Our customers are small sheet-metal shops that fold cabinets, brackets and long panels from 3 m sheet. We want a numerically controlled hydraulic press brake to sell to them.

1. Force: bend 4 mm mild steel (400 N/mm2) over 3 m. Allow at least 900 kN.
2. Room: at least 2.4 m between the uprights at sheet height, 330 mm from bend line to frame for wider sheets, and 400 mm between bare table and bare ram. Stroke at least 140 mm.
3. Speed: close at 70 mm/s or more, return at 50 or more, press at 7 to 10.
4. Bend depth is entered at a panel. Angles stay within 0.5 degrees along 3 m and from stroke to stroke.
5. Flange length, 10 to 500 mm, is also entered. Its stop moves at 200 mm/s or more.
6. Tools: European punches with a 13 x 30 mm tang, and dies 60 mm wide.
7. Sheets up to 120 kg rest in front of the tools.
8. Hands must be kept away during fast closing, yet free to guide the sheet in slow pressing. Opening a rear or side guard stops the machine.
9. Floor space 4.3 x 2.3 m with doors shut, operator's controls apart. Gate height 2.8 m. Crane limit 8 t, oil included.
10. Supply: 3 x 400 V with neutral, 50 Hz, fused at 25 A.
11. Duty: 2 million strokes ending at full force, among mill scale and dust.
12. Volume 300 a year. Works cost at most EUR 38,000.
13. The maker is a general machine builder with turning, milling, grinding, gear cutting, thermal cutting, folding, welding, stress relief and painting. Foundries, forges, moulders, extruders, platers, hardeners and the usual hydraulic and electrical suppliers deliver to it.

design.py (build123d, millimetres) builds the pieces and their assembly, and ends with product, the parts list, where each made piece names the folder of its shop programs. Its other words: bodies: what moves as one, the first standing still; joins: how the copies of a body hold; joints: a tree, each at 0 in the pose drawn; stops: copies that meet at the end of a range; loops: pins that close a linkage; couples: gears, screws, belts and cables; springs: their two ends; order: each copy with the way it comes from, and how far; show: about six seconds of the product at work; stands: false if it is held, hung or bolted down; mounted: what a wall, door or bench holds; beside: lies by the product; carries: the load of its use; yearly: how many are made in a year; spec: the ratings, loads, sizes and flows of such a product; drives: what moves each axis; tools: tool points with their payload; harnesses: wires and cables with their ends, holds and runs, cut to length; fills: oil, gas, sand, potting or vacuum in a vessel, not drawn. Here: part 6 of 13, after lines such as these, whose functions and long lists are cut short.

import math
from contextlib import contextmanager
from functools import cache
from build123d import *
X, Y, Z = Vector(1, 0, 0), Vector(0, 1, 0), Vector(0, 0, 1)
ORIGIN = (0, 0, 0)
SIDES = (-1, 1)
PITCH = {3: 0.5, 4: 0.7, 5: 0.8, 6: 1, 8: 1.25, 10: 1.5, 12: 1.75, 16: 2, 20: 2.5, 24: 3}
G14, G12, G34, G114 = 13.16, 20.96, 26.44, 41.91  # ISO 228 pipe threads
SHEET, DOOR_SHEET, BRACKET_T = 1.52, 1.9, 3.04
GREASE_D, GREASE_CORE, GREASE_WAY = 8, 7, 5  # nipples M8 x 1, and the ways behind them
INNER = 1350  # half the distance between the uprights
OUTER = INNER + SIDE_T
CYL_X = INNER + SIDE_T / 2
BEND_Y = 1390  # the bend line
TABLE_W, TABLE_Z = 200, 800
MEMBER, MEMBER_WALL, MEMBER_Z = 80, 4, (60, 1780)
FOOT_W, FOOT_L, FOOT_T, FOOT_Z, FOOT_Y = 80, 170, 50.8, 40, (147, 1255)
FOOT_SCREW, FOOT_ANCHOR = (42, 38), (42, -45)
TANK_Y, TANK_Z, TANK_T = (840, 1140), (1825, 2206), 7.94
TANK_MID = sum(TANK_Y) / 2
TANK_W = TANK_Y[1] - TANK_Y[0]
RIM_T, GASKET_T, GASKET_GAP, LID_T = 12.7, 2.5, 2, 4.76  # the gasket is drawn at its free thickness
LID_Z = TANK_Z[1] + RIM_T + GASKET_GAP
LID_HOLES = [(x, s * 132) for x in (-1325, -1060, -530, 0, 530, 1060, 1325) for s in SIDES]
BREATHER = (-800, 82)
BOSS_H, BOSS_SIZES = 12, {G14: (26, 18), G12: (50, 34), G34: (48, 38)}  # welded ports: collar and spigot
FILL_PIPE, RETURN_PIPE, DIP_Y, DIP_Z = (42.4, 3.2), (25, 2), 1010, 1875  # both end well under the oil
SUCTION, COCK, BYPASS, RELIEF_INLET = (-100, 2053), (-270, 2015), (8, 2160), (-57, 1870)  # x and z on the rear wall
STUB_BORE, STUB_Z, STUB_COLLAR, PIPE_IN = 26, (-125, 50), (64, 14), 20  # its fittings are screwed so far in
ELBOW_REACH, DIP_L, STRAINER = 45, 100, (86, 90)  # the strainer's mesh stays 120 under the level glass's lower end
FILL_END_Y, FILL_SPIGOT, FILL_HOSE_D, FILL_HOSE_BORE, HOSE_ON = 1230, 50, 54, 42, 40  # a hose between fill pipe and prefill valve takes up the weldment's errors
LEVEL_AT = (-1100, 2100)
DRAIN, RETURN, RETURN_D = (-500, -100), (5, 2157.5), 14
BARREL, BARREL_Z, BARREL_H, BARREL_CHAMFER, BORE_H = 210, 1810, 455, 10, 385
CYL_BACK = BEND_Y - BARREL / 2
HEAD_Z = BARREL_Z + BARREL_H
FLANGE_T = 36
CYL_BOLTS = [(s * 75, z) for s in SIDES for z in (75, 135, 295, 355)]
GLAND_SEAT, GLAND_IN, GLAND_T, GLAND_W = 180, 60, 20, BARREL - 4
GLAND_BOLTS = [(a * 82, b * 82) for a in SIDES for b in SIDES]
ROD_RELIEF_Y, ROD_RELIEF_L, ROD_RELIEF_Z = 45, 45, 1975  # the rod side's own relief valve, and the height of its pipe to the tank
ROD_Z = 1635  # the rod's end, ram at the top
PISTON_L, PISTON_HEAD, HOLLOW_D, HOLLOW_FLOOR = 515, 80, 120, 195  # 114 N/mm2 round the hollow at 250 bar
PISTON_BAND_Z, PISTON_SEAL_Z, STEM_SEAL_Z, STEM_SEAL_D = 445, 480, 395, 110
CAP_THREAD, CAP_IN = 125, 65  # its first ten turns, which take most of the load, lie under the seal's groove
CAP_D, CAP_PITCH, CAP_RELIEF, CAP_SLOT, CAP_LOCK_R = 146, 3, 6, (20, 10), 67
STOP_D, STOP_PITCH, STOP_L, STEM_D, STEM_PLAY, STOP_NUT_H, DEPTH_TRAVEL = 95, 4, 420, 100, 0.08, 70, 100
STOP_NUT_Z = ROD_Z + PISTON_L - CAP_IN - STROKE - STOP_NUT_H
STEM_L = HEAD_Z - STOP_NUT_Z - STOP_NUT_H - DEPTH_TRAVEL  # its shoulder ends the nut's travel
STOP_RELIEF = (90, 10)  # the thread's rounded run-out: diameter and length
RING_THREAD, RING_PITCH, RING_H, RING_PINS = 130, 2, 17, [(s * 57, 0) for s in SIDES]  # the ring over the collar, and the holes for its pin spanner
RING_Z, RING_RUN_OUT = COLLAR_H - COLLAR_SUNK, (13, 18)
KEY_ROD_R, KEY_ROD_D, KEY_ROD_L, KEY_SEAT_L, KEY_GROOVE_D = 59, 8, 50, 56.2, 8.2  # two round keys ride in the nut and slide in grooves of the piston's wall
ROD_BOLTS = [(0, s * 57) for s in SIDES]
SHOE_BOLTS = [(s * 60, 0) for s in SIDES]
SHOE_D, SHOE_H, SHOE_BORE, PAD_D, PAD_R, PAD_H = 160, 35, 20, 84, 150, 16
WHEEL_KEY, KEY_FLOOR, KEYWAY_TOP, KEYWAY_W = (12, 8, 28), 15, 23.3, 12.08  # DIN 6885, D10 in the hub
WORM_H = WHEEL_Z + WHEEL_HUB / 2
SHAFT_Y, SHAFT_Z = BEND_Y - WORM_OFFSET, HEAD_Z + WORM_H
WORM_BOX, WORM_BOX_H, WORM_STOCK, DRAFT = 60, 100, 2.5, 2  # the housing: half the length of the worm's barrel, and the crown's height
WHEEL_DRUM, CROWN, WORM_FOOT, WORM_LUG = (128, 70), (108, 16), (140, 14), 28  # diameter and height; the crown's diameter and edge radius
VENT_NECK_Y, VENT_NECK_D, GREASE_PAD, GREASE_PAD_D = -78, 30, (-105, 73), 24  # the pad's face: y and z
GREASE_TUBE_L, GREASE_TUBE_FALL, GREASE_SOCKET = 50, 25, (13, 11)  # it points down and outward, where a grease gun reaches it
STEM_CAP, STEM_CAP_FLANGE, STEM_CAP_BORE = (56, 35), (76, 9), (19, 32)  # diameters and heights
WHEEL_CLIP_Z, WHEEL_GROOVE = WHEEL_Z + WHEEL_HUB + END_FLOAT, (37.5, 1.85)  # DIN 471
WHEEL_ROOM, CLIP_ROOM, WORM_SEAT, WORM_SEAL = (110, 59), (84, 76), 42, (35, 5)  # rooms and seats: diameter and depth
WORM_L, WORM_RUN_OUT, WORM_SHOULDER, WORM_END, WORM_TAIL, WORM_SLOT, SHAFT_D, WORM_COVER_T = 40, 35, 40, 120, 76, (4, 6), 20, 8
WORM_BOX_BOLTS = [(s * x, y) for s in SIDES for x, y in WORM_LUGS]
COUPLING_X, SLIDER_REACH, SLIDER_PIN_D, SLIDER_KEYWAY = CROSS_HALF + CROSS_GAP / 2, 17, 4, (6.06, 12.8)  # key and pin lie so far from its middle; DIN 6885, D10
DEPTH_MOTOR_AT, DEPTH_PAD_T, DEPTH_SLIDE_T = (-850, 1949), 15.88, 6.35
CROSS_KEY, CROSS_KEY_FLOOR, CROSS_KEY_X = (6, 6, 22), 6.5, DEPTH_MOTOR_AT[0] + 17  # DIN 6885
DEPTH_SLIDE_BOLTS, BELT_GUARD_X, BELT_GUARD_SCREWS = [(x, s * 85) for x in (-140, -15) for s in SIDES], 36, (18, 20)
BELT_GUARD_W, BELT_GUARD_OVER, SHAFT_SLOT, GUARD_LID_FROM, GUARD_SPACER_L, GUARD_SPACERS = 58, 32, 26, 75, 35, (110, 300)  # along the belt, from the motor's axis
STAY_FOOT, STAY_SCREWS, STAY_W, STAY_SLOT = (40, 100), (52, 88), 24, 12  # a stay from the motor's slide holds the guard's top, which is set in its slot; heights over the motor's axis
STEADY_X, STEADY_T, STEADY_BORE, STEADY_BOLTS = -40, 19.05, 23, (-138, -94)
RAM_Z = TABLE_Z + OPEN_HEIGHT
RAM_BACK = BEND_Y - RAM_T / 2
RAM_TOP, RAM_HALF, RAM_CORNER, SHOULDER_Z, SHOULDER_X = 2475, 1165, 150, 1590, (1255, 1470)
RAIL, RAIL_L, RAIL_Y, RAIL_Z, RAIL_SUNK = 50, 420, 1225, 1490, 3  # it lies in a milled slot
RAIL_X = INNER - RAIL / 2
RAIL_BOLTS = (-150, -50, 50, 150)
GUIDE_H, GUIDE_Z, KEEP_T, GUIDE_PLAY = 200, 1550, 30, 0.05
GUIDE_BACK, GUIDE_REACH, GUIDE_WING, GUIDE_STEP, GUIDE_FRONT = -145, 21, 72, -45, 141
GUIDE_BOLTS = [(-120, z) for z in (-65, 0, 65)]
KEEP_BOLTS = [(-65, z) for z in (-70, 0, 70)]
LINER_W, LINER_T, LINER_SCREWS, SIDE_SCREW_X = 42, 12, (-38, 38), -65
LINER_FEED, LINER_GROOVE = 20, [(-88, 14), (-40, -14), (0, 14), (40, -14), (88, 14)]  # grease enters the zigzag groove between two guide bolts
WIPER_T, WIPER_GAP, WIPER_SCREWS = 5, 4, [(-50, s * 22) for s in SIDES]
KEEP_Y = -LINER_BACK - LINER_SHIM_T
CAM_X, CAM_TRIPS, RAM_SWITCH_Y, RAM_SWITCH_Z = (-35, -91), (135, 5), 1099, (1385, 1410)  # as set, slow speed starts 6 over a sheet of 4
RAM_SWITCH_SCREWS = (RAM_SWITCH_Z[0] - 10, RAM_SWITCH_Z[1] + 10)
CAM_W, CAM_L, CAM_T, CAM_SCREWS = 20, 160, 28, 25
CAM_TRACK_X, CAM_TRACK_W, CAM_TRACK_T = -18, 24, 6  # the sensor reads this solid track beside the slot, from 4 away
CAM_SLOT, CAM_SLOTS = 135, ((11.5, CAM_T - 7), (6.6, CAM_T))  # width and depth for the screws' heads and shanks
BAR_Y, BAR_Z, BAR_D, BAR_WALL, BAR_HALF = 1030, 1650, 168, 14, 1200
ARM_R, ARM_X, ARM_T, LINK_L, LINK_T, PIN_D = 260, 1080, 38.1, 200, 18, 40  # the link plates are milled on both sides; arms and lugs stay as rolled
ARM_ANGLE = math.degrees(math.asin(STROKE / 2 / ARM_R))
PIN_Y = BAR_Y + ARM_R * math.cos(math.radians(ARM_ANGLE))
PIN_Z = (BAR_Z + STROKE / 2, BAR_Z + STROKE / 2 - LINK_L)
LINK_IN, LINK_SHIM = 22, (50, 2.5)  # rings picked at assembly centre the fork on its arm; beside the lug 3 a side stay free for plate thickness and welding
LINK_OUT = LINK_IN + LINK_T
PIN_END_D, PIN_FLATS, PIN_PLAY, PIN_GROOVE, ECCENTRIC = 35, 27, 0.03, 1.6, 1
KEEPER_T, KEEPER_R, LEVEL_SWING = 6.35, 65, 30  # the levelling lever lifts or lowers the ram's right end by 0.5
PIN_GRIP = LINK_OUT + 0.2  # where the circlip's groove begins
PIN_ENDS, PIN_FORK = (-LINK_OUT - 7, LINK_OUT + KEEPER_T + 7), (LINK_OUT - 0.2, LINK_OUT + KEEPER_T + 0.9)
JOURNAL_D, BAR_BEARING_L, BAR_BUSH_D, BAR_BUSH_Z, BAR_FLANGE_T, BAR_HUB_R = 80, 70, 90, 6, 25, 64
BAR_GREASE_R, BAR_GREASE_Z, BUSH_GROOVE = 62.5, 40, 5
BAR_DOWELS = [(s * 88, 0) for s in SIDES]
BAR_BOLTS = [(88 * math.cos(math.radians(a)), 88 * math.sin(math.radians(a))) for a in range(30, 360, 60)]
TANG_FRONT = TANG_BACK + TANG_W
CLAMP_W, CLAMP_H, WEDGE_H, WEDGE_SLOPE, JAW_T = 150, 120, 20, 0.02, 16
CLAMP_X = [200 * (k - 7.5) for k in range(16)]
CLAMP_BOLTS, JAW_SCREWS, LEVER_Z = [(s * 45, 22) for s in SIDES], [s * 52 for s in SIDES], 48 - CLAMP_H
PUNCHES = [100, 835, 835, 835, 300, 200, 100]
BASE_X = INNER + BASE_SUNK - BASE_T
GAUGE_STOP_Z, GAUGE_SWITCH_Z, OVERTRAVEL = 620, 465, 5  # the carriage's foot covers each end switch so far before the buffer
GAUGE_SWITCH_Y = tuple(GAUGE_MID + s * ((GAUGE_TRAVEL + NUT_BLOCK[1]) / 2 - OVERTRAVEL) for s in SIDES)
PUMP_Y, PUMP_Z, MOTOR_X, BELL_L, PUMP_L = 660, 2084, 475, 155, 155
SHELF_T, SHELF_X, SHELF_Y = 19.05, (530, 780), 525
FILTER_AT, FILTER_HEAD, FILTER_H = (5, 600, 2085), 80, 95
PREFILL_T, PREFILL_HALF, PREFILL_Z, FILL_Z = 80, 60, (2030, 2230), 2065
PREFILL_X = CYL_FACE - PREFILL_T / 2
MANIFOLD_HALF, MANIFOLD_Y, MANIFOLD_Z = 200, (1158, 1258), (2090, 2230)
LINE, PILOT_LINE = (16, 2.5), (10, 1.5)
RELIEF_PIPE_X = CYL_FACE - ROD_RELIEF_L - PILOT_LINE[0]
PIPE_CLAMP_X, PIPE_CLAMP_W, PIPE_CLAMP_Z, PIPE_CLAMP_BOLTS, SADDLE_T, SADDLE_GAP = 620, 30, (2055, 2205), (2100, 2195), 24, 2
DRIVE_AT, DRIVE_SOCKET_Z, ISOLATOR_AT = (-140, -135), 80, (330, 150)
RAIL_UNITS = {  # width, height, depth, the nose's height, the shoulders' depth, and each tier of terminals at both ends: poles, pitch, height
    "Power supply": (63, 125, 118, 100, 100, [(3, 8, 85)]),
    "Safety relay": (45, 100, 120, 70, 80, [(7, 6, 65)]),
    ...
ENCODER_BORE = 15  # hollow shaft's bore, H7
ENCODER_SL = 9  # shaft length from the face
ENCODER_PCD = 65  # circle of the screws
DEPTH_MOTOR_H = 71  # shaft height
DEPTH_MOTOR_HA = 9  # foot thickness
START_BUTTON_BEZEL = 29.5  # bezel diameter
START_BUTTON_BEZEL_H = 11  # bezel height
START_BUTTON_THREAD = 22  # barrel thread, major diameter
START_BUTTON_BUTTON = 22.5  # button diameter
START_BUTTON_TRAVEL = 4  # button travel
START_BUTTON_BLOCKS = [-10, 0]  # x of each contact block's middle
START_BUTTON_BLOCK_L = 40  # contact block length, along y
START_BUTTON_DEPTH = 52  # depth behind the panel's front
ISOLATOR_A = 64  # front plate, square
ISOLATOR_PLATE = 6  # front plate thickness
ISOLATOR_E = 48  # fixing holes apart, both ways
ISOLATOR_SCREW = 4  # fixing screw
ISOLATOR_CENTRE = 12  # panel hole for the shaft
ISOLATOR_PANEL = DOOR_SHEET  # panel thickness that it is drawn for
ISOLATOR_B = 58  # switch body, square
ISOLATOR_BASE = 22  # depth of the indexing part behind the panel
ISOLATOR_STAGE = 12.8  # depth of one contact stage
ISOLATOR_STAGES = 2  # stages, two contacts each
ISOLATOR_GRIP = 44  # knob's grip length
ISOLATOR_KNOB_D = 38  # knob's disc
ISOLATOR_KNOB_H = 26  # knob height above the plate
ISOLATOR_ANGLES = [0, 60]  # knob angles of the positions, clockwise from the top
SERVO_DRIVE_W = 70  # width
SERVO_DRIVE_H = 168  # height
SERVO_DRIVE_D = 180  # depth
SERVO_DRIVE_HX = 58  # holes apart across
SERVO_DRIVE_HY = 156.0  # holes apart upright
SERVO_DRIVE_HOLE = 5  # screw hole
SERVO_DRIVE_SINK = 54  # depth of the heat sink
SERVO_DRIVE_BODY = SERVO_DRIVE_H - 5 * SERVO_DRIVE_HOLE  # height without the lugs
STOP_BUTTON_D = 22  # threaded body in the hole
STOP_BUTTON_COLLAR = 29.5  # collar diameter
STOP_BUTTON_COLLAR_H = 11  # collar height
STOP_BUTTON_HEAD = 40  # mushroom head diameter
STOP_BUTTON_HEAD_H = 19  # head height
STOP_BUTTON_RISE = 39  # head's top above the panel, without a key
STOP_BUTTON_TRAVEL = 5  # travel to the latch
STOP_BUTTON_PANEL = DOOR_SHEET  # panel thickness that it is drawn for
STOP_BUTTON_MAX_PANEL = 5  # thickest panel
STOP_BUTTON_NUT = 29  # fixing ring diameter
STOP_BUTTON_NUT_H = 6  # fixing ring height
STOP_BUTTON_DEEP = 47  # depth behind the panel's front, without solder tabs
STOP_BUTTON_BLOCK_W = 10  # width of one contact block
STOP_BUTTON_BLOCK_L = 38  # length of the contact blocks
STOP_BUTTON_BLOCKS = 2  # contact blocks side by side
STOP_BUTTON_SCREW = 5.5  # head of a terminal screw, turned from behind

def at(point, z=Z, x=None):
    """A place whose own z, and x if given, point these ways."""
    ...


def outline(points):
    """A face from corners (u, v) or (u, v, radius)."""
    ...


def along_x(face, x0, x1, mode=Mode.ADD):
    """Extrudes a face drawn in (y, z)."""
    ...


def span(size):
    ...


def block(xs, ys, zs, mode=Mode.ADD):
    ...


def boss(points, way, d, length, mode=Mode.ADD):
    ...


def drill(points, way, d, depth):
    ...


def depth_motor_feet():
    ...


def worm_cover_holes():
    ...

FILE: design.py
def make_start_button_barrel():
    with BuildPart() as barrel:
        with Locations((0, 0, START_BUTTON_BEZEL_H / 2)):
            Cylinder(START_BUTTON_BEZEL / 2, START_BUTTON_BEZEL_H)
        chamfer(barrel.edges().sort_by(Axis.Z)[-1], 2.2)
        with Locations((0, 0, -9)):
            Cylinder(START_BUTTON_THREAD / 2, 18)
        with Locations((0, 0, 1)):
            Cylinder(START_BUTTON_BUTTON / 2 + 0.15, 20, align=(Align.CENTER, Align.CENTER, Align.MIN), mode=Mode.SUBTRACT)
        with Locations((0, START_BUTTON_THREAD / 2, -0.8)):
            Box(3, 2.4, 1.6)  # key for the notch in the panel
    return barrel.part


def make_start_button_button():
    with BuildPart() as button:
        with Locations((0, 0, 1.2 + START_BUTTON_TRAVEL)):
            Cylinder(START_BUTTON_BUTTON / 2, START_BUTTON_BEZEL_H - 1.2 - START_BUTTON_TRAVEL, align=(Align.CENTER, Align.CENTER, Align.MIN))
        fillet(button.edges().sort_by(Axis.Z)[-1], 0.8)
    return button.part


def make_start_button_blocks():
    with BuildPart() as blocks:
        with BuildSketch(Plane.XY.offset(-14)):
            RectangleRounded(30, START_BUTTON_BLOCK_L, 2)  # collar that clips on the barrel
        extrude(amount=-10)
        with Locations((0, 0, -14)):
            Cylinder(START_BUTTON_THREAD / 2 + 0.05, 8, mode=Mode.SUBTRACT)
        with Locations(*[(x, 0, -12 - START_BUTTON_DEPTH / 2) for x in START_BUTTON_BLOCKS]):
            Box(9.6, START_BUTTON_BLOCK_L - 2, START_BUTTON_DEPTH - 24)
        with Locations(*[(x, s * (START_BUTTON_BLOCK_L / 2 - 6), -START_BUTTON_DEPTH) for x in START_BUTTON_BLOCKS for s in (-1, 1)]):
            Cylinder(3.3, 8, mode=Mode.SUBTRACT)  # terminal screws
        with Locations(*[(x, s * (START_BUTTON_BLOCK_L / 2 - 6), -START_BUTTON_DEPTH + 3) for x in START_BUTTON_BLOCKS for s in (-1, 1)]):
            Cylinder(2.8, 2.4)
            Box(6, 0.8, 1.2, align=(Align.CENTER, Align.CENTER, Align.MAX), mode=Mode.SUBTRACT)
        with Locations(*[(x, s * (START_BUTTON_BLOCK_L / 2 - 1), 8 - START_BUTTON_DEPTH) for x in START_BUTTON_BLOCKS for s in (-1, 1)]):
            Box(5, 8, 4, mode=Mode.SUBTRACT)  # wire entries
    return blocks.part


def make_isolator_plate():
    with BuildPart() as plate:
        with Locations((0, 0, ISOLATOR_PLATE / 2)):
            Box(ISOLATOR_A, ISOLATOR_A, ISOLATOR_PLATE)
        fillet(plate.edges().filter_by(Axis.Z), 3)
        fillet(plate.edges().group_by(Axis.Z)[-1], 1)
        with Locations((0, 0, ISOLATOR_PLATE)):
            Cylinder(ISOLATOR_KNOB_D / 2 + 0.5, 3, mode=Mode.SUBTRACT)  # the knob's seat
            for a in ISOLATOR_ANGLES:  # a mark for each position
                with Locations(Location((0, 0, 0), (0, 0, -a))):
                    with Locations((0, ISOLATOR_KNOB_D / 2 + 2.8, 0)):
                        Box(1, 3, 0.8, mode=Mode.SUBTRACT)
        Cylinder(ISOLATOR_CENTRE / 2 - 1, 4 * ISOLATOR_PLATE, mode=Mode.SUBTRACT)
        with GridLocations(ISOLATOR_E, ISOLATOR_E, 2, 2):
            Cylinder(ISOLATOR_SCREW / 2 + 0.1, 4 * ISOLATOR_PLATE, mode=Mode.SUBTRACT)
            with Locations((0, 0, ISOLATOR_PLATE)):
                Cylinder(ISOLATOR_SCREW + 0.1, 5, mode=Mode.SUBTRACT)
    return plate.part


def make_isolator_body():
    with BuildPart() as body:
        with Locations((0, 0, -ISOLATOR_PANEL - ISOLATOR_BASE / 2)):
            Box(ISOLATOR_B, ISOLATOR_B, ISOLATOR_BASE)
        fillet(body.edges().filter_by(Axis.Z), 4)
        for k in range(ISOLATOR_STAGES):
            z = -ISOLATOR_PANEL - ISOLATOR_BASE - k * ISOLATOR_STAGE
            with BuildSketch(Plane.XY.offset(z)):
                RectangleRounded(ISOLATOR_B - 3, ISOLATOR_B - 3, 2)
            extrude(amount=-0.6)
            with BuildSketch(Plane.XY.offset(z - 0.6)):
                RectangleRounded(ISOLATOR_B, ISOLATOR_B - 3, 2)
            extrude(amount=0.6 - ISOLATOR_STAGE)
            with Locations(*[(x * ISOLATOR_B / 2, y * ISOLATOR_B / 4, z - ISOLATOR_STAGE / 2) for x in (-1, 1) for y in (-1, 1)]):
                Box(9, 0.2 * ISOLATOR_B, ISOLATOR_STAGE - 2.6, mode=Mode.SUBTRACT)  # room for the wires
        with BuildSketch(Plane.XY.offset(-ISOLATOR_PANEL - ISOLATOR_BASE - ISOLATOR_STAGES * ISOLATOR_STAGE)):
            RectangleRounded(ISOLATOR_B - 6, ISOLATOR_B - 6, 3)
        extrude(amount=-2)
        with Locations((0, 0, -ISOLATOR_PANEL)):
            Cylinder(ISOLATOR_CENTRE / 2 - 2, 2 * ISOLATOR_PLATE + 1, mode=Mode.SUBTRACT)  # the shaft's socket
            with GridLocations(ISOLATOR_E, ISOLATOR_E, 2, 2):
                Cylinder(ISOLATOR_SCREW / 2, 24, mode=Mode.SUBTRACT)  # threads for the fixing screws, 12 deep
    return body.part


def make_isolator_knob():
    with BuildPart() as knob:
        with Locations((0, 0, ISOLATOR_PLATE + 1)):
            Cylinder(ISOLATOR_KNOB_D / 2, 4.6)
        with BuildSketch(Plane.XY.offset(ISOLATOR_PLATE + 3)):
            SlotOverall(ISOLATOR_GRIP, 0.27 * ISOLATOR_KNOB_D, rotation=90)
        extrude(amount=ISOLATOR_KNOB_H - 3, taper=3)
        fillet(knob.edges().group_by(Axis.Z)[-1], 1)
        with Locations((0, 0.3 * ISOLATOR_GRIP, ISOLATOR_PLATE + ISOLATOR_KNOB_H)):
            Box(1.2, 0.3 * ISOLATOR_GRIP, 0.8, mode=Mode.SUBTRACT)  # pointer line
        with Locations((0, 0, -ISOLATOR_PANEL / 2)):
            Cylinder(ISOLATOR_CENTRE / 2 - 2.1, 2 * ISOLATOR_PLATE + ISOLATOR_PANEL)  # shaft into the switch
    return knob.part


def pole_places(poles, pitch):
    return [(k - (poles - 1) / 2) * pitch for k in range(poles)]


def make_rail_unit(name):
    """Switchgear that snaps on a 35 rail, with screw terminals at both ends."""
    w, h, depth, nose, shoulder, tiers = RAIL_UNITS[name]
    half = [(16, 0), (h / 2, 0), (h / 2, shoulder, 2), (nose / 2, shoulder), (nose / 2, depth, 2)]
    foot = [(-16, 4.3), (-17.6, 4.3), (-17.6, 5.5), (17.6, 5.5), (17.6, 4.3), (16, 4.3)]
    with BuildPart() as unit:
        along_x(outline(half + [(-y, *rest) for y, *rest in half[::-1]] + foot), *span(w))
        for poles, pitch, z in tiers:
            size = min(pitch - 2, 7)
            with Locations(*[(x, s * h / 2, z) for x in pole_places(poles, pitch) for s in SIDES]):
                Box(size, 16, size, mode=Mode.SUBTRACT)
        for poles, pitch, _ in tiers[:1]:
            drill([(x, s * (h / 2 - 8), shoulder) for x in pole_places(poles, pitch) for s in SIDES], -Z, min(pitch - 2, 7), 5)
        if "breaker" in name:
            along_x(outline([(-4, depth), (8, depth), (12, depth + 8), (7, depth + 9)]), *span(w - 6))  # toggle
        elif name == "Overload relay":
            boss([(s * 10, 0, depth) for s in SIDES], Z, 12, 3)  # dial and reset button
    return unit.part


def make_servo_drive_sink():
    with BuildPart() as sink:
        Box(SERVO_DRIVE_W, SERVO_DRIVE_H, 3, align=(Align.CENTER, Align.CENTER, Align.MIN))  # back plate
        Box(SERVO_DRIVE_W, SERVO_DRIVE_BODY, SERVO_DRIVE_SINK, align=(Align.CENTER, Align.CENTER, Align.MIN))
        with Locations((0, 0, 5)):
            with GridLocations(SERVO_DRIVE_W / 8, 1, 7, 1):
                Box(SERVO_DRIVE_W / 14, SERVO_DRIVE_H, SERVO_DRIVE_SINK - 9, align=(Align.CENTER, Align.CENTER, Align.MIN), mode=Mode.SUBTRACT)  # air ways between the fins
        with GridLocations(max(SERVO_DRIVE_HX, 1), SERVO_DRIVE_HY, 2, 2):
            Cylinder(SERVO_DRIVE_HOLE / 2, 20, mode=Mode.SUBTRACT)
    return sink.part


def make_servo_drive_housing():
    sink = make_servo_drive_sink()
    with BuildPart() as housing:
        block(span(SERVO_DRIVE_W), span(SERVO_DRIVE_BODY), (SERVO_DRIVE_SINK, SERVO_DRIVE_D - 2))
        fillet(housing.edges().filter_by(Axis.Y).group_by(Axis.Z)[-1], 4)
        with Locations(*[(0, y, SERVO_DRIVE_D - 40) for y in span(SERVO_DRIVE_BODY)]):
            with GridLocations(SERVO_DRIVE_W / 8, 1, 6, 1):
                Box(3.5, 4, 50, mode=Mode.SUBTRACT)  # vents
        block(span(56), (40, 62), (SERVO_DRIVE_D - 2, SERVO_DRIVE_D))  # display
        boss([(x, 26, SERVO_DRIVE_D) for x in pole_places(4, 14)], -Z, 8, 2)  # keys
        with Locations(*[(x, y, DRIVE_SOCKET_Z) for x in span(SERVO_DRIVE_W / 2) for y in span(SERVO_DRIVE_BODY)]):
            Box(16, 6, 32, mode=Mode.SUBTRACT)  # sockets: control and mains above, encoder and motor below
        add(sink)
    return housing.part


def make_stop_button_body():
    with BuildPart() as body:
        Cylinder(STOP_BUTTON_COLLAR / 2, STOP_BUTTON_COLLAR_H, align=(Align.CENTER, Align.CENTER, Align.MIN))
        fillet(body.edges().group_by(Axis.Z)[-1], 1.2)
        Cylinder(STOP_BUTTON_D / 2, STOP_BUTTON_MAX_PANEL + STOP_BUTTON_NUT_H + 2, rotation=(180, 0, 0), align=(Align.CENTER, Align.CENTER, Align.MIN))
        with Locations((0, 0, STOP_BUTTON_COLLAR_H)):
            Cylinder(0.41 * STOP_BUTTON_D + 0.15, 2 * STOP_BUTTON_TRAVEL + 2, mode=Mode.SUBTRACT)  # the head's stem slides here
    return body.part


def make_stop_button_head():
    with BuildPart() as head:
        with Locations((0, 0, STOP_BUTTON_RISE - STOP_BUTTON_HEAD_H / 2)):
            Cylinder(STOP_BUTTON_HEAD / 2, STOP_BUTTON_HEAD_H)
        fillet(head.edges().group_by(Axis.Z)[-1], 0.5 * STOP_BUTTON_HEAD_H)
        fillet(head.edges().group_by(Axis.Z)[0], 1.5)
        with Locations((0, 0, STOP_BUTTON_COLLAR_H - 0.8)):
            Cylinder(0.41 * STOP_BUTTON_D, STOP_BUTTON_RISE - STOP_BUTTON_COLLAR_H - 2, align=(Align.CENTER, Align.CENTER, Align.MIN))
        with BuildSketch(Plane.XY.offset(STOP_BUTTON_RISE)):  # arrows that show the way to turn
            for a in (0, 120, 240):
                SlotArc(CenterArc((0, 0), 0.19 * STOP_BUTTON_HEAD, a, 60), 0.035 * STOP_BUTTON_HEAD)
                with Locations(Location((0.19 * STOP_BUTTON_HEAD * math.cos(math.radians(a)), 0.19 * STOP_BUTTON_HEAD * math.sin(math.radians(a)), 0), (0, 0, a + 30))):
                    RegularPolygon(0.07 * STOP_BUTTON_HEAD, 3)
        extrude(amount=-0.7, mode=Mode.SUBTRACT)
    return head.part


def make_stop_button_nut():
    with BuildPart() as nut:
        with Locations((0, 0, -STOP_BUTTON_PANEL - STOP_BUTTON_NUT_H / 2)):
            Cylinder(STOP_BUTTON_NUT / 2, STOP_BUTTON_NUT_H)
            with PolarLocations(STOP_BUTTON_NUT / 2, 12):
                Cylinder(0.05 * STOP_BUTTON_NUT, STOP_BUTTON_NUT_H, mode=Mode.SUBTRACT)
            Cylinder(STOP_BUTTON_D / 2, STOP_BUTTON_NUT_H, mode=Mode.SUBTRACT)
    return nut.part


def make_stop_button_contacts():
    top = -STOP_BUTTON_MAX_PANEL - STOP_BUTTON_NUT_H - 2
    with BuildPart() as contacts:
        with Locations((0, 0, top - 3)):
            Box(STOP_BUTTON_COLLAR, STOP_BUTTON_COLLAR, 6)  # coupling on the body's end
        fillet(contacts.edges().filter_by(Axis.Z), 2)
        with Locations((0, 0, (top - 6 - STOP_BUTTON_DEEP) / 2)):
            with GridLocations(STOP_BUTTON_BLOCK_W, 0, STOP_BUTTON_BLOCKS, 1):
                Box(STOP_BUTTON_BLOCK_W - 0.3, STOP_BUTTON_BLOCK_L, STOP_BUTTON_DEEP + top - 6)
        with GridLocations(STOP_BUTTON_BLOCK_W, STOP_BUTTON_BLOCK_L, STOP_BUTTON_BLOCKS, 2):
            with Locations((0, 0, 8 - STOP_BUTTON_DEEP)):
                Box(4.5, 12, 4.5, mode=Mode.SUBTRACT)  # the wire goes in at the block's end
        with GridLocations(STOP_BUTTON_BLOCK_W, STOP_BUTTON_BLOCK_L - 10, STOP_BUTTON_BLOCKS, 2):
            with Locations((0, 0, -STOP_BUTTON_DEEP)):
                Cylinder(STOP_BUTTON_SCREW / 2 + 0.5, 6, mode=Mode.SUBTRACT)
            with Locations((0, 0, 2.2 - STOP_BUTTON_DEEP)):
                Cylinder(STOP_BUTTON_SCREW / 2, 2.4)  # terminal screw, sunk
            with Locations((0, 0, 1 - STOP_BUTTON_DEEP)):
                Box(STOP_BUTTON_SCREW, 1, 1.6, mode=Mode.SUBTRACT)
    return contacts.part


# ---------------------------------------------------------------- What each piece is, and where its copies stand

PIECES, PLACES, SCREWS, USES = {}, {}, {}, {}
S235, S355, C45, CRMO, DC01 = "mild steel S235", "structural steel S355", "steel C45", "alloy steel 42CrMo4", "steel DC01"
BRONZE, IRON, ALU, GALVANISED = "bronze CuSn12", "ductile iron", "aluminium 6063-T6", "galvanised steel DX51D"
GREY, BLUE, OLIVE, DARK, BLACK, BRIGHT, ZINC = "#c4c5c0 paint", "#5b82cc paint", "#85857a paint", "#303234 paint", "blackened steel", "steel", "zinc steel"
CAP, HEX, GRUB = "ISO4762", "ISO4017", "ISO4026"
COMMON_CAPS = "M3x16 M4x8 M4x12 M4x20 M5x20 M6x12 M6x16 M6x25 M6x35 M6x40 M8x20 M8x35 M8x65 M10x25 M10x30 M10x35 M10x100 M12x35 M16x45 M16x50".split()
COMMON_GRUBS = ["M8x12"]


def made(name, material, finish, places, **more):
    PIECES[name], PLACES[name] = {"folder": name.lower().replace(" ", "_"), "material": material, "finish": finish, **more}, places


def bought(name, sold_as, places, **more):
    PIECES[name], PLACES[name] = {"bought": sold_as, **more}, places


def stocked(name, use, sold_as, places, **more):
    """A standard part that has several uses is one piece."""
    earlier = PLACES.get(name, [])
    USES[use] = [f"{name}-{len(earlier) + k + 1}" for k in range(len(places))]
    bought(name, sold_as, earlier + places, **more)


def screws(use, standard, d, length, places):
    size = f"M{d}x{length}"
    name = f"Cap screw {size}" if standard == CAP and size in COMMON_CAPS else f"Set screw {size}" if standard == GRUB and size in COMMON_GRUBS else use
    SCREWS[name] = standard, d, length
    stocked(name, use, f"{standard} {size}", places, finish=BLACK)


def thread(male, d, pitch, start, end):
    """From and to are points, or heights on the z axis."""
    start, end = (list(p) if isinstance(p, tuple) else [0, 0, p] for p in (start, end))
    return {"male": male, "d": d, "pitch": pitch, "from": start, "to": end}


def four_threads(d, along, across, top, depth):
    return [thread(False, d, PITCH[d], (x, y, top), (x, y, top - depth)) for x in span(along) for y in span(across)]


def set_screw_thread(d, bore, radius, z=0):
    return thread(False, d, PITCH[d], (radius, 0, z), (bore / 2, 0, z))


def on(frames, *places):
    return [frame * place for frame in frames for place in places]


def pair(x, y, z):
    return [Pos(s * x, y, z) for s in SIDES]


def facing(x, y, z):
    """A right-hand place, and before it the left-hand one, turned over about y."""
    return [Pos(-x, y, z) * Rot(0, 180, 0), Pos(x, y, z)]


HERE = [Location()]

# Frame and tank
made("Left side plate", S355, GREY, [Pos(-CYL_X, 0, 0)])
made("Right side plate", S355, GREY, [Pos(CYL_X, 0, 0)])
made("Cylinder flange", S355, GREY, pair(CYL_X, CYL_BACK, BARREL_Z))
made("Bed", S355, GREY, [Pos(0, BEND_Y, 0)])
made("Table", S355, GREY, [Pos(0, BEND_Y, TABLE_Z)])
made("Cross member", S235, GREY, [at((0, MEMBER / 2, z), X) for z in MEMBER_Z])
FEET = on(facing(OUTER, 0, FOOT_Z), *[Pos(0, y, 0) for y in FOOT_Y])
made("Foot", S235, GREY, FEET)
screws("Levelling screw", HEX, 20, 100, [Pos(s * (OUTER + FOOT_SCREW[0]), y + FOOT_SCREW[1], 100) for s in SIDES for y in FOOT_Y])
bought("Levelling nut", "ISO4035 M20", on(PLACES["Levelling screw"], Pos(0, 0, FOOT_Z + FOOT_T / 2 - 100)), finish=BLACK)
made("Tank rear wall", S235, GREY, [Pos(0, TANK_Y[0], 0)])
made("Tank front wall", S235, GREY, [Pos(0, TANK_Y[1], 0)])
made("Tank floor", S235, GREY, [Pos(0, TANK_MID, TANK_Z[0])])
made("Tank baffle", S235, GREY, [Pos(-30, TANK_MID, TANK_Z[0] + TANK_T)])
made("Tank rim", S235, GREY, [Pos(0, TANK_MID, TANK_Z[1])])
made("Tank gasket", "rubber NBR", "black rubber", [Pos(0, TANK_MID, LID_Z - (GASKET_GAP + GASKET_T) / 2)])
made("Tank lid", S235, GREY, [Pos(0, TANK_MID, LID_Z)])
screws("Lid screw", CAP, 8, 20, [Pos(x, TANK_MID + y, LID_Z + LID_T) for x, y in LID_HOLES])
made("Breather boss", S235, GREY, [at((BREATHER[0], TANK_MID + BREATHER[1], LID_Z), -Z)])
made("Cock boss", S235, GREY, [at((COCK[0], TANK_Y[0], COCK[1]), -Y), at((DRAIN[0], TANK_MID + DRAIN[1], TANK_Z[0]), -Z, Y)])
made("Bypass boss", S235, GREY, [at((BYPASS[0], TANK_Y[0], BYPASS[1]), -Y)] + [at((s * RELIEF_PIPE_X, TANK_Y[1], ROD_RELIEF_Z), Y) for s in SIDES] + [at((RELIEF_INLET[0], TANK_Y[0], RELIEF_INLET[1]), -Y)])
made("Cable rail", S235, GREY, [Pos(0, TANK_MID + s * (TANK_W / 2 - 12), TANK_Z[0]) for s in SIDES])
bought("Breather", "filler breather G3/4, 40 um", [Pos(BREATHER[0], TANK_MID + BREATHER[1], LID_Z + LID_T)], material="PA6", finish="black plastic", grams=90, threads=[thread(True, G34, 1.814, 0, -12)])
bought("Cock", "ball valve G1/2 with lever", on(PLACES["Cock boss"], Pos(0, 0, BOSS_H)), material="brass", finish="grey paint", grams=350, threads=[thread(True, G12, 1.814, 0, -12)])
bought("Level glass", "oil level gauge 127 mm centres, M12", [at((LEVEL_AT[0], TANK_Y[0], LEVEL_AT[1]), -Y)], material="aluminium and clear pa6", finish="black", grams=149, threads=[thread(True, 12, 1.75, (0, -63.5, 0), (0, -63.5, -21)), thread(True, 12, 1.75, (0, 63.5, 0), (0, 63.5, -21))])
STUB = at((SUCTION[0], TANK_Y[0], SUCTION[1]), Y)
made("Suction stub", S235, GREY, [STUB])
ELBOW = Pos(SUCTION[0], TANK_Y[0] + STUB_Z[1] - PIPE_IN + ELBOW_REACH, SUCTION[1])
DIP_LEG = ELBOW * at((0, 0, PIPE_IN - ELBOW_REACH), -Z)
bought("Suction elbow", "malleable iron elbow G1 1/4, EN 10242 A1, black", [ELBOW], material=IRON, finish=BLACK, grams=380,
       threads=[thread(False, G114, 2.309, tuple(way * -ELBOW_REACH), tuple(way * (PIPE_IN - ELBOW_REACH))) for way in (Y, Z)])
bought("Dip leg", "barrel nipple G1 1/4 x 100, black", [DIP_LEG], material=S235, finish=BLACK, grams=300, threads=[thread(True, G114, 2.309, z, z + PIPE_IN) for z in (0, DIP_L - PIPE_IN)])
bought("Strainer", "suction strainer G1 1/4, 125 um", [DIP_LEG * Pos(0, 0, DIP_L - PIPE_IN)], material="stainless steel 304", finish=BRIGHT, grams=400, threads=[thread(False, G114, 2.309, 0, PIPE_IN)])
FILL_ROUTE = (0, FILL_END_Y, FILL_Z), (0, DIP_Y, FILL_Z), (0, DIP_Y, DIP_Z)
RETURN_ROUTE = tuple((RETURN[0], y, z) for y, z in ((TANK_Y[1], RETURN[1]), (DIP_Y, RETURN[1]), (DIP_Y, DIP_Z)))
made("Fill pipe", S235, GREY, pair(PREFILL_X, *FILL_ROUTE[0][1:]))
made("Return pipe", S235, GREY, [Pos(RETURN_ROUTE[0]), at((BYPASS[0], TANK_Y[0] + TANK_T, BYPASS[1]), Z, -X)])  # from the manifold, and from the pump's bleed valve
SHELF_Z = PUMP_Z - 132
made("Motor shelf", S235, GREY, [Pos(MOTOR_X, PUMP_Y, SHELF_Z)])
made("Shelf gusset", S235, GREY, [Pos(x, TANK_Y[0], SHELF_Z - SHELF_T) for x in (SHELF_X[0] + 12, SHELF_X[1] - 12)])
FILTER = Pos(*FILTER_AT)
made("Filter bracket", S235, DARK, [FILTER * Pos(-FILTER_HEAD / 2, 0, 0)])
made("Manifold pad", S235, GREY, [Pos(0, TANK_Y[1], 0)])
DEPTH_PAD = at((DEPTH_MOTOR_AT[0], TANK_Y[1], DEPTH_MOTOR_AT[1]), Y)
made("Depth motor pad", S235, GREY, [DEPTH_PAD])
made("Pipe stand", S235, GREY, pair(PIPE_CLAMP_X, TANK_Y[1], 0))

# Cylinders
BARRELS, PISTONS, HEADS = pair(CYL_X, BEND_Y, BARREL_Z), pair(CYL_X, BEND_Y, ROD_Z), pair(CYL_X, BEND_Y, HEAD_Z)
SEAL = dict(material="rubber PU", finish="blue rubber")
RING_SEAT = [thread(False, RING_THREAD, RING_PITCH, BARREL_H, BARREL_H + RING_Z - 2)]
made("Left barrel", C45, GREY, BARRELS[:1], threads=RING_SEAT)
made("Right barrel", C45, GREY, BARRELS[1:], threads=RING_SEAT)
screws("Cylinder bolt", CAP, 20, 65, on(BARRELS, *[at((x, -BARREL / 2 - FLANGE_T, z), -Y) for x, z in CYL_BOLTS]))
made("Rod gland", IRON, DARK, BARRELS)
screws("Gland bolt", CAP, 16, 45, on(BARRELS, *[at((x, y, -GLAND_T), -Z) for x, y in GLAND_BOLTS]))
bought("Rod seal", "rod seal 150 x 165 x 12, 400 bar", on(BARRELS, Pos(0, 0, 8)), grams=45, **SEAL)
bought("Rod wiper", "wiper 150 x 160 x 7", on(BARRELS, Pos(0, 0, -16)), grams=20, **SEAL)
bought("Gland seal", "static seal 172 x 180 x 6, 400 bar", on(BARRELS, Pos(0, 0, 42)), grams=15, **SEAL)
bought("Stem seal", "rod seal 100 x 110 x 8, 400 bar", on(BARRELS, Pos(0, 0, STEM_SEAL_Z)), grams=17, **SEAL)
made("Piston", CRMO, "chrome", PISTONS, threads=[thread(False, CAP_THREAD, CAP_PITCH, PISTON_L, PISTON_L - CAP_IN - 6)])
bought("Piston seal", "double-acting piston seal 160 x 140 x 12, 400 bar", on(PISTONS, Pos(0, 0, PISTON_SEAL_Z)), grams=65, **SEAL)
bought("Piston band", "guide strip 20 x 1.5, cut for bore 160", on(PISTONS, Pos(0, 0, PISTON_BAND_Z)), material="PTFE", finish="brown plastic", grams=33, flexible=True)
made("Piston cap", CRMO, BRIGHT, on(PISTONS, Pos(0, 0, PISTON_L)), threads=[thread(True, CAP_THREAD, CAP_PITCH, -CAP_RELIEF, -CAP_IN)])
screws("Cap lock screw", GRUB, 6, 12, on(PISTONS, Pos(0, CAP_LOCK_R, PISTON_L + 12)))
made("Stop nut", CRMO, BRIGHT, pair(CYL_X, BEND_Y, STOP_NUT_Z), threads=[thread(False, STOP_D, STOP_PITCH, 0, STOP_NUT_H)])
made("Key rod", C45, BRIGHT, on(PLACES["Stop nut"], *pair(KEY_ROD_R, 0, STOP_NUT_H / 2)))
made("Stop screw", CRMO, BRIGHT, HEADS, threads=[thread(True, STOP_D, STOP_PITCH, -STOP_L, -STEM_L - STOP_RELIEF[1])])
made("Collar ring", "bronze CuAl10", "bronze", on(HEADS, Pos(0, 0, RING_Z)), threads=[thread(True, RING_THREAD, RING_PITCH, 0, RING_H)])
screws("Ring lock screw", GRUB, 8, 12, on(PLACES["Collar ring"], at((0, RING_THREAD / 2 + 12, RING_H / 2), Y)))
SHOES = pair(CYL_X, BEND_Y, SHOULDER_Z)
made("Rod pad", CRMO, BLACK, PISTONS)
made("Rod shoe", CRMO, BLACK, SHOES)
screws("Shoe bolt", CAP, 16, 45, on(SHOES, *[Pos(x, y, SHOE_H - 17) for x, y in SHOE_BOLTS]))
screws("Rod bolt", CAP, 16, 70, on(SHOES, *[at((x, y, 0), -Z) for x, y in ROD_BOLTS]))

# Depth drive
WORMS = [at((s * CYL_X, SHAFT_Y, SHAFT_Z), X * -s, Y) for s in SIDES]
WORM_COVERS = on(WORMS, *[at((0, 0, s * WORM_BOX), Z * s) for s in SIDES])
WORM_BEARINGS = on(WORMS, *[at((0, 0, s * WORM_SHOULDER), Z * s) for s in SIDES])
RACE = dict(material="bearing steel 100Cr6", finish=BRIGHT)
made("Worm housing", "cast iron", DARK, HEADS)

screws("Worm housing bolt", CAP, 10, 35, on(HEADS, *[Pos(x, y, WORM_FOOT[1]) for x, y in WORM_BOX_BOLTS]))
made("Stem cap", "acetal (POM)", "black plastic", [HEADS[0] * Pos(0, 0, WORM_BOX_H)])
screws("Stem cap screw", CAP, 3, 16, on(PLACES["Stem cap"], *pair(ENCODER_PCD / 2, 0, STEM_CAP_FLANGE[1])))
bought("Gear vent", "gearbox vent plug G1/4, opens at 0.3 bar", on(HEADS, Pos(0, VENT_NECK_Y, WORM_BOX_H)), material="PA6", finish="black plastic", grams=14, threads=[thread(True, G14, 1.337, 0, -11)])
GREASE_EYES = [head * at((0, *GREASE_PAD), -Y, X * s) * Rot(0, 0, -s * GREASE_TUBE_FALL) for s, head in zip(SIDES, HEADS)]
made("Grease tube", S235, ZINC, on(GREASE_EYES, at((PILOT_LINE[0], 0, PILOT_LINE[0]), X)))
made("Worm wheel", BRONZE, "bronze", on(HEADS, Pos(0, 0, WORM_H)))
bought("Wheel key", "parallel key DIN 6885 A 12 x 8 x 28", on(HEADS, Pos(KEY_FLOOR, 0, WORM_H) * Rot(0, 0, -90)), material=C45, finish=BRIGHT, grams=19)
bought("Wheel circlip", "shaft circlip DIN 471 40 x 1.75, groove 37.5 x 1.85", on(HEADS, Pos(0, 0, WHEEL_CLIP_Z)), material="spring steel", finish="blackened spring steel", grams=6)
made("Worm", CRMO, BRIGHT, WORMS)
bought("Worm bearing inner ring", "BEARING 6004", WORM_BEARINGS)
bought("Worm bearing outer ring", "BEARING 6004", WORM_BEARINGS)
made("Worm cover", C45, BLACK, WORM_COVERS)
bought("Worm seal", "rotary shaft seal 20 x 35 x 7, type A, nbr", on(WORM_COVERS, at((0, 0, WORM_SEAL[1]), -Z)), material="rubber NBR", finish="black rubber", grams=8)
DEPTH_LIMIT = "geared limit switch 1:1200 with two cams, 2 NC, 24 V"
bought("Depth limit housing", DEPTH_LIMIT, [WORM_COVERS[2] * Pos(0, 0, WORM_COVER_T)], material="PA6-GF30", finish="black plastic", grams=170)
bought("Depth limit shaft", DEPTH_LIMIT, PLACES["Depth limit housing"], material="stainless steel 304", finish=BRIGHT, grams=15)
screws("Worm cover screw", CAP, 5, 20, [cover * Pos(x, y, WORM_COVER_T + 4 * (k == 2)) for k, cover in enumerate(WORM_COVERS) for x, y in worm_cover_holes()])
ENCODER = at((CYL_X, BEND_Y, HEAD_Z + WORM_BOX_H + 10.5), -Z)
bought("Encoder housing", "multiturn absolute encoder 58 hollow 15, 4096 a turn, CANopen, 24 V", [ENCODER], material="aluminium", finish="aluminium", grams=240)
bought("Encoder shaft", "multiturn absolute encoder 58 hollow 15, 4096 a turn, CANopen, 24 V", [ENCODER], material="stainless steel", finish="steel", grams=60, threads=[thread(False, 3, 0.5, (0, 13, 4.5), (0, 7.5, 4.5))])
bought("Encoder spacer", "spacer sleeve 3.2 x 5 x 10", [ENCODER * Pos(s * ENCODER_PCD / 2, 0, 0.5) for s in SIDES], material="brass", finish="nickel", grams=1)
screws("Encoder screw", CAP, 3, 16, [ENCODER * at((s * ENCODER_PCD / 2, 0, 0), -Z) for s in SIDES])
screws("Encoder set screw", GRUB, 3, 5, [ENCODER * at((0, ENCODER_BORE / 2 + 5, ENCODER_SL / 2), Y)])
made("Cross shaft", C45, GREY, [at((0, SHAFT_Y, SHAFT_Z), X)])
bought("Shaft coupling", "rigid clamp coupling 20 x 42 x 65", [at((-COUPLING_X, SHAFT_Y, SHAFT_Z), X)], material=C45, finish=GREY, grams=520)
made("Sliding coupling", C45, BLACK, [at((COUPLING_X, SHAFT_Y, SHAFT_Z), X, Z)])
stocked("Pin 4x30", "Coupling pin", "ISO2338 4x30", [at((COUPLING_X + SLIDER_REACH, SHAFT_Y - 15, SHAFT_Z), Y)])
made("Shaft steady", S235, GREY, [Pos(STEADY_X, SHAFT_Y, SHAFT_Z)])
bought("Steady bush", "wrapped bush 20 x 23 x 15", [at((STEADY_X - 7.5, SHAFT_Y, SHAFT_Z), X)], material="bronze", finish="bronze", grams=12)
screws("Steady screw", CAP, 8, 35, [at((STEADY_X, MANIFOLD_Y[1] + 20, SHAFT_Z + z), Y) for z in STEADY_BOLTS])
DEPTH_MOTOR = DEPTH_PAD * Pos(0, 0, DEPTH_PAD_T + DEPTH_SLIDE_T)
DEPTH_PULLEY = tuple((DEPTH_MOTOR * Pos(14, 0, DEPTH_MOTOR_H)).position)
made("Depth motor slide", S235, GREY, [DEPTH_MOTOR])
screws("Depth slide bolt", CAP, 8, 20, [DEPTH_MOTOR * Pos(x, y, 0) for x, y in DEPTH_SLIDE_BOLTS])
made("Depth belt guard", DC01, BLUE, [at((DEPTH_MOTOR_AT[0] + BELT_GUARD_X, *DEPTH_PULLEY[1:]), -X, -Y)])
DEPTH_RUN = Vector(DEPTH_PULLEY[1] - SHAFT_Y, SHAFT_Z - DEPTH_PULLEY[2])
GUARD_LID = PLACES["Depth belt guard"][0] * at((0, 0, SHEET + GUARD_SPACER_L), Z, DEPTH_RUN.cross(Z))
made("Belt guard lid", DC01, BLUE, [GUARD_LID])
bought("Guard spacer", "hexagon spacer 35 long, M4 inside at both ends, hexagon 8", [GUARD_LID * Pos(0, y, 0) for y in GUARD_SPACERS], material=S235, finish=ZINC, grams=13,
       threads=[thread(False, 4, 0.7, 0, -10), thread(False, 4, 0.7, -GUARD_SPACER_L, 10 - GUARD_SPACER_L)])
screws("Guard spacer screw", CAP, 4, 8, on(PLACES["Guard spacer"][:1], at((0, 0, -GUARD_SPACER_L - SHEET), -Z)))
STAY_EYE = (PLACES["Guard spacer"][1] * Pos(0, 0, -GUARD_SPACER_L - SHEET)).position
made("Guard stay", S235, BLUE, [Pos(STAY_EYE.X, 0, 0)])
screws("Stay foot screw", CAP, 6, 12, [DEPTH_MOTOR * Pos(BELT_GUARD_X + STAY_W, -up, BRACKET_T) for up in STAY_SCREWS])
screws("Guard stay screw", CAP, 4, 12, [at(STAY_EYE + X * BRACKET_T, X)])
screws("Guard lid screw", CAP, 4, 8, on(PLACES["Guard spacer"], Pos(0, 0, SHEET)))
screws("Belt guard screw", CAP, 6, 12, [DEPTH_MOTOR * Pos(BELT_GUARD_X + BELT_GUARD_SCREWS[0], s * BELT_GUARD_SCREWS[1], SHEET) for s in SIDES])
PULLEY, BELT = dict(material="aluminium 6061-T6", finish="aluminium"), dict(material="rubber CR", finish="black rubber")
bought("Depth motor housing", "IEC foot motor 71 B3, 0.37 kW, 1370 rpm, 230/400 V, terminal box at the side", [DEPTH_MOTOR], material="aluminium", finish="grey paint", grams=4260)
bought("Depth motor shaft", "IEC foot motor 71 B3, 0.37 kW, 1370 rpm, 230/400 V, terminal box at the side", [DEPTH_MOTOR], material="steel C45", finish="steel", grams=1740, threads=[thread(False, 5, 0.8, 30, 20)])
bought("Depth motor stud", "STUD M6x16", [DEPTH_MOTOR * Pos(x, y, 0) for x, y in depth_motor_feet()])
stocked("Nut M6", "Depth motor nut", "ISO4032 M6", on(PLACES["Depth motor stud"], Pos(0, 0, DEPTH_MOTOR_HA)))
bought("Depth motor pulley", "timing pulley HTD 5M, 20 teeth, bore 14 keyed", [at(DEPTH_PULLEY, X, -Z)], grams=40, threads=[set_screw_thread(5, 14, 13)], **PULLEY)
bought("Cross shaft pulley", "timing pulley HTD 5M, 30 teeth, bore 20 keyed", [at((DEPTH_PULLEY[0], SHAFT_Y, SHAFT_Z), X)], grams=110, threads=[set_screw_thread(5, 20, 21)], **PULLEY)
bought("Cross shaft key", "parallel key DIN 6885 A 6 x 6 x 22", on(PLACES["Cross shaft"], *[Pos(0, CROSS_KEY_FLOOR, x) for x in (CROSS_KEY_X, COUPLING_X - SLIDER_REACH)]), material=C45, finish=BRIGHT, grams=6)
bought("Depth belt", "timing belt HTD 5M, 15 x 865", [at((DEPTH_PULLEY[0], 0, 0), X)], grams=55, **BELT)

# Ram and guides
RAM, GUIDES, RAILS = Pos(0, BEND_Y, RAM_Z), facing(RAIL_X, RAIL_Y, GUIDE_Z), facing(RAIL_X, RAIL_Y, RAIL_Z)
KEEPS = on(GUIDES, Pos(0, KEEP_Y, 0))
made("Ram", S355, GREY, [RAM])
made("Ram stiffener", S235, GREY, [at((0, RAM_BACK, RAM_Z + 130), -Y)])
made("Ram lug", S355, GREY, pair(ARM_X, PIN_Y, PIN_Z[1]))
made("Guide rail", C45, BRIGHT, RAILS)
screws("Guide rail bolt", CAP, 16, 50, on(RAILS, *[at((20 - RAIL / 2, 0, z), -X) for z in RAIL_BOLTS]))
made("Guide block", C45, GREY, GUIDES)
made("Keep plate", C45, GREY, KEEPS)
made("Liner shim", DC01, BRIGHT, on(KEEPS, at(ORIGIN, Y, Z)))
made("Guide liner", BRONZE, "bronze", on(GUIDES, *[at(way * (RAIL / 2 + GUIDE_PLAY), way, Z) for way in (Y, -X, -Y)]))
bought("Liner O-ring", "ORING 8x2.5", on(KEEPS, at((0, 0, LINER_FEED), Y)), material="rubber NBR")
GUIDE_ENDS = on(GUIDES, *[at((0, 0, s * GUIDE_H / 2), Z * s) for s in SIDES])
made("Guide wiper", "felt", "grey felt", on(GUIDE_ENDS, Pos(0, 0, WIPER_GAP / 2)))
made("Wiper cover", S235, ZINC, on(GUIDE_ENDS, Pos(0, 0, WIPER_GAP + BRACKET_T / 2)))
screws("Wiper screw", CAP, 5, 20, on(GUIDE_ENDS, *[Pos(x, y, WIPER_GAP + BRACKET_T) for x, y in WIPER_SCREWS]))
screws("Front liner screw", CAP, 6, 35, on(GUIDES, *[at((0, GUIDE_WING - 8, z), Y) for z in LINER_SCREWS]))
screws("Side liner screw", CAP, 6, 35, on(GUIDES, *[at((SIDE_SCREW_X, 0, z), -X) for z in LINER_SCREWS]))
screws("Rear liner screw", CAP, 6, 40, on(KEEPS, *[at((0, -KEEP_T, z), -Y) for z in LINER_SCREWS]))
screws("Guide bolt", CAP, 20, 240, on(KEEPS, *[at((x, -KEEP_T, z), -Y) for x, z in GUIDE_BOLTS]))
screws("Keep bolt", CAP, 16, 50, on(KEEPS, *[at((x, -KEEP_T, z), -Y) for x, z in KEEP_BOLTS]))
CAMS = [KEEPS[1] * Pos(x, -KEEP_T, z + trip + CAM_L / 2 - GUIDE_Z) for x, z, trip in zip(CAM_X, RAM_SWITCH_Z, CAM_TRIPS)]
made("Switch cam", S235, BLACK, CAMS)
screws("Cam screw", CAP, 6, 16, [KEEPS[1] * at((x, CAM_SLOTS[0][1] - CAM_T - KEEP_T, z), -Y) for x in CAM_X for z in span(CAM_SCREWS)])
made("Ram switch bracket", S235, ZINC, [Pos(INNER, RAM_SWITCH_Y, RAM_SWITCH_Z[0])])
screws("Ram switch screw", CAP, 8, 20, [at((INNER - BRACKET_T, RAM_SWITCH_Y - 40, z), -X) for z in RAM_SWITCH_SCREWS])
SWITCHES = [at((RAIL_X + x + CAM_TRACK_X, RAM_SWITCH_Y, z), Y) for x, z in zip(CAM_X, RAM_SWITCH_Z)] + [Pos(51 - BASE_X, y, GAUGE_SWITCH_Z + 32) for y in GAUGE_SWITCH_Y]
bought("Proximity switch", "inductive sensor M18 x 1, 8 mm, PNP, 24 V", [place * Pos(0, 0, out) for place, out in zip(SWITCHES, (26, 26, 20, 20))], material="brass", finish="nickel", grams=60, threads=[thread(True, 18, 1, 0, -50)])
bought("Switch nut", "sensor nut M18 x 1", on(SWITCHES, Location(), at((0, 0, -BRACKET_T), -Z)), material="brass", finish="nickel", grams=8, threads=[thread(False, 18, 1, 0, 4)])

# Torsion bar
BAR_BEARINGS = [at((s * INNER, BAR_Y, BAR_Z), X * -s) for s in SIDES]
LINKS = [Pos(-ARM_X, PIN_Y, PIN_Z[0]), Pos(ARM_X, PIN_Y, PIN_Z[0]) * Rot(-math.degrees(math.asin(ECCENTRIC / LINK_L)), 0, 0)]  # the right lower pin is the eccentric one
PINS = [link * at((0, 0, z), X * -s) for link, s in zip(LINKS, SIDES) for z in (0, -LINK_L)]
KEEPERS = [pin * Pos(0, 0, LINK_OUT) * Rot(0, 0, turn) for pin, turn in zip(PINS, (180, 0, 0, 180))]
made("Torsion tube", S355, GREY, [at((0, BAR_Y, BAR_Z), X)])
made("Bar journal", S355, GREY, [at((s * BAR_HALF, BAR_Y, BAR_Z), X * s) for s in SIDES])
made("Bar arm", S355, GREY, [at((s * ARM_X, BAR_Y, BAR_Z), X) * Rot(0, 0, ARM_ANGLE) for s in SIDES])
made("Bar bearing", C45, GREY, BAR_BEARINGS)
made("Bar bush", BRONZE, "bronze", BAR_BEARINGS)
screws("Bar bearing bolt", CAP, 16, 45, on(BAR_BEARINGS, *[Pos(x, y, BAR_FLANGE_T) for x, y in BAR_BOLTS]))
bought("Bar bearing dowel", "pull dowel ISO 8735 16 x 50, tapped M8", on(BAR_BEARINGS, *[Pos(x, y, -24) for x, y in BAR_DOWELS]), material="bearing steel", finish="ground steel", grams=73,
       threads=[thread(False, 8, PITCH[8], 50, 34)])
made("Link plate", S355, BLACK, on(LINKS, *[Pos(s * (LINK_IN + LINK_T / 2), 0, 0) for s in SIDES]))
made("Link pin", CRMO, BRIGHT, PINS[:3])
made("Eccentric pin", CRMO, BRIGHT, PINS[3:])
made("Pin keeper", S355, ZINC, KEEPERS[:3])
made("Levelling lever", S355, ZINC, KEEPERS[3:])
bought("Keeper washer", "ISO7089 M10", on(KEEPERS, Pos(0, KEEPER_R, KEEPER_T)))
screws("Keeper screw", CAP, 10, 25, on(PLACES["Keeper washer"], Pos(0, 0, 2)))
bought("Link bush", "wrapped bronze bush with grease pockets 40 x 44 x 38", [at((s * ARM_X - 19, PIN_Y, z), X) for s in SIDES for z in PIN_Z], material="bronze", finish="bronze", grams=78)
bought("Link shim", "support ring 40 x 50 x 2.5, steel, DIN 988 S", on(PINS[::2], *[at((0, 0, s * LINK_IN), Z * -s) for s in SIDES]), material="spring steel", finish=BRIGHT, grams=14)
bought("Link circlip", "shaft circlip DIN 471 35 x 1.5, groove 33 x 1.6", on(PINS, at((0, 0, -PIN_GRIP), -Z)), material="spring steel", finish="blackened spring steel", grams=4.066)
NIPPLE = dict(material="zinc steel", finish=ZINC, threads=[thread(True, GREASE_D, 1, -5.5, 0)])
bought("Grease nipple", "grease nipple M8x1, DIN 71412 A, straight", on(KEEPS, at((0, -KEEP_T, LINER_FEED), -Y)) + on(BAR_BEARINGS, at((-BAR_GREASE_R, 0, BAR_GREASE_Z), -X))
       + on(PINS, Pos(0, 0, PIN_ENDS[1])) + on(PLACES["Grease tube"], Pos(0, 0, GREASE_TUBE_L)), grams=4.4, **NIPPLE)
bought("Angled grease nipple", "grease nipple M8x1, DIN 71412 C, 90 degrees", on(GUIDES, at((0, GUIDE_WING, LINER_FEED), Y), at((GUIDE_BACK, 0, LINER_FEED), -X, -Y)), grams=9.1, **NIPPLE)

# Tooling
CLAMPS = [RAM * Pos(x, 0, 0) for x in CLAMP_X]
LEVERS = on(CLAMPS, at((0, TANG_FRONT + JAW_T, LEVER_Z), Y) * Rot(0, 0, -135))
PUNCH_X = [sum(PUNCHES[:k]) + (length - sum(PUNCHES)) / 2 for k, length in enumerate(PUNCHES)]
made("Clamp body", C45, BLACK, CLAMPS)
made("Clamp wedge", C45, BLACK, CLAMPS)
made("Clamp jaw", C45, BLACK, CLAMPS)
screws("Clamp bolt", CAP, 10, 30, on(CLAMPS, *[at((x, TANG_FRONT, z), Y) for x, z in CLAMP_BOLTS]))
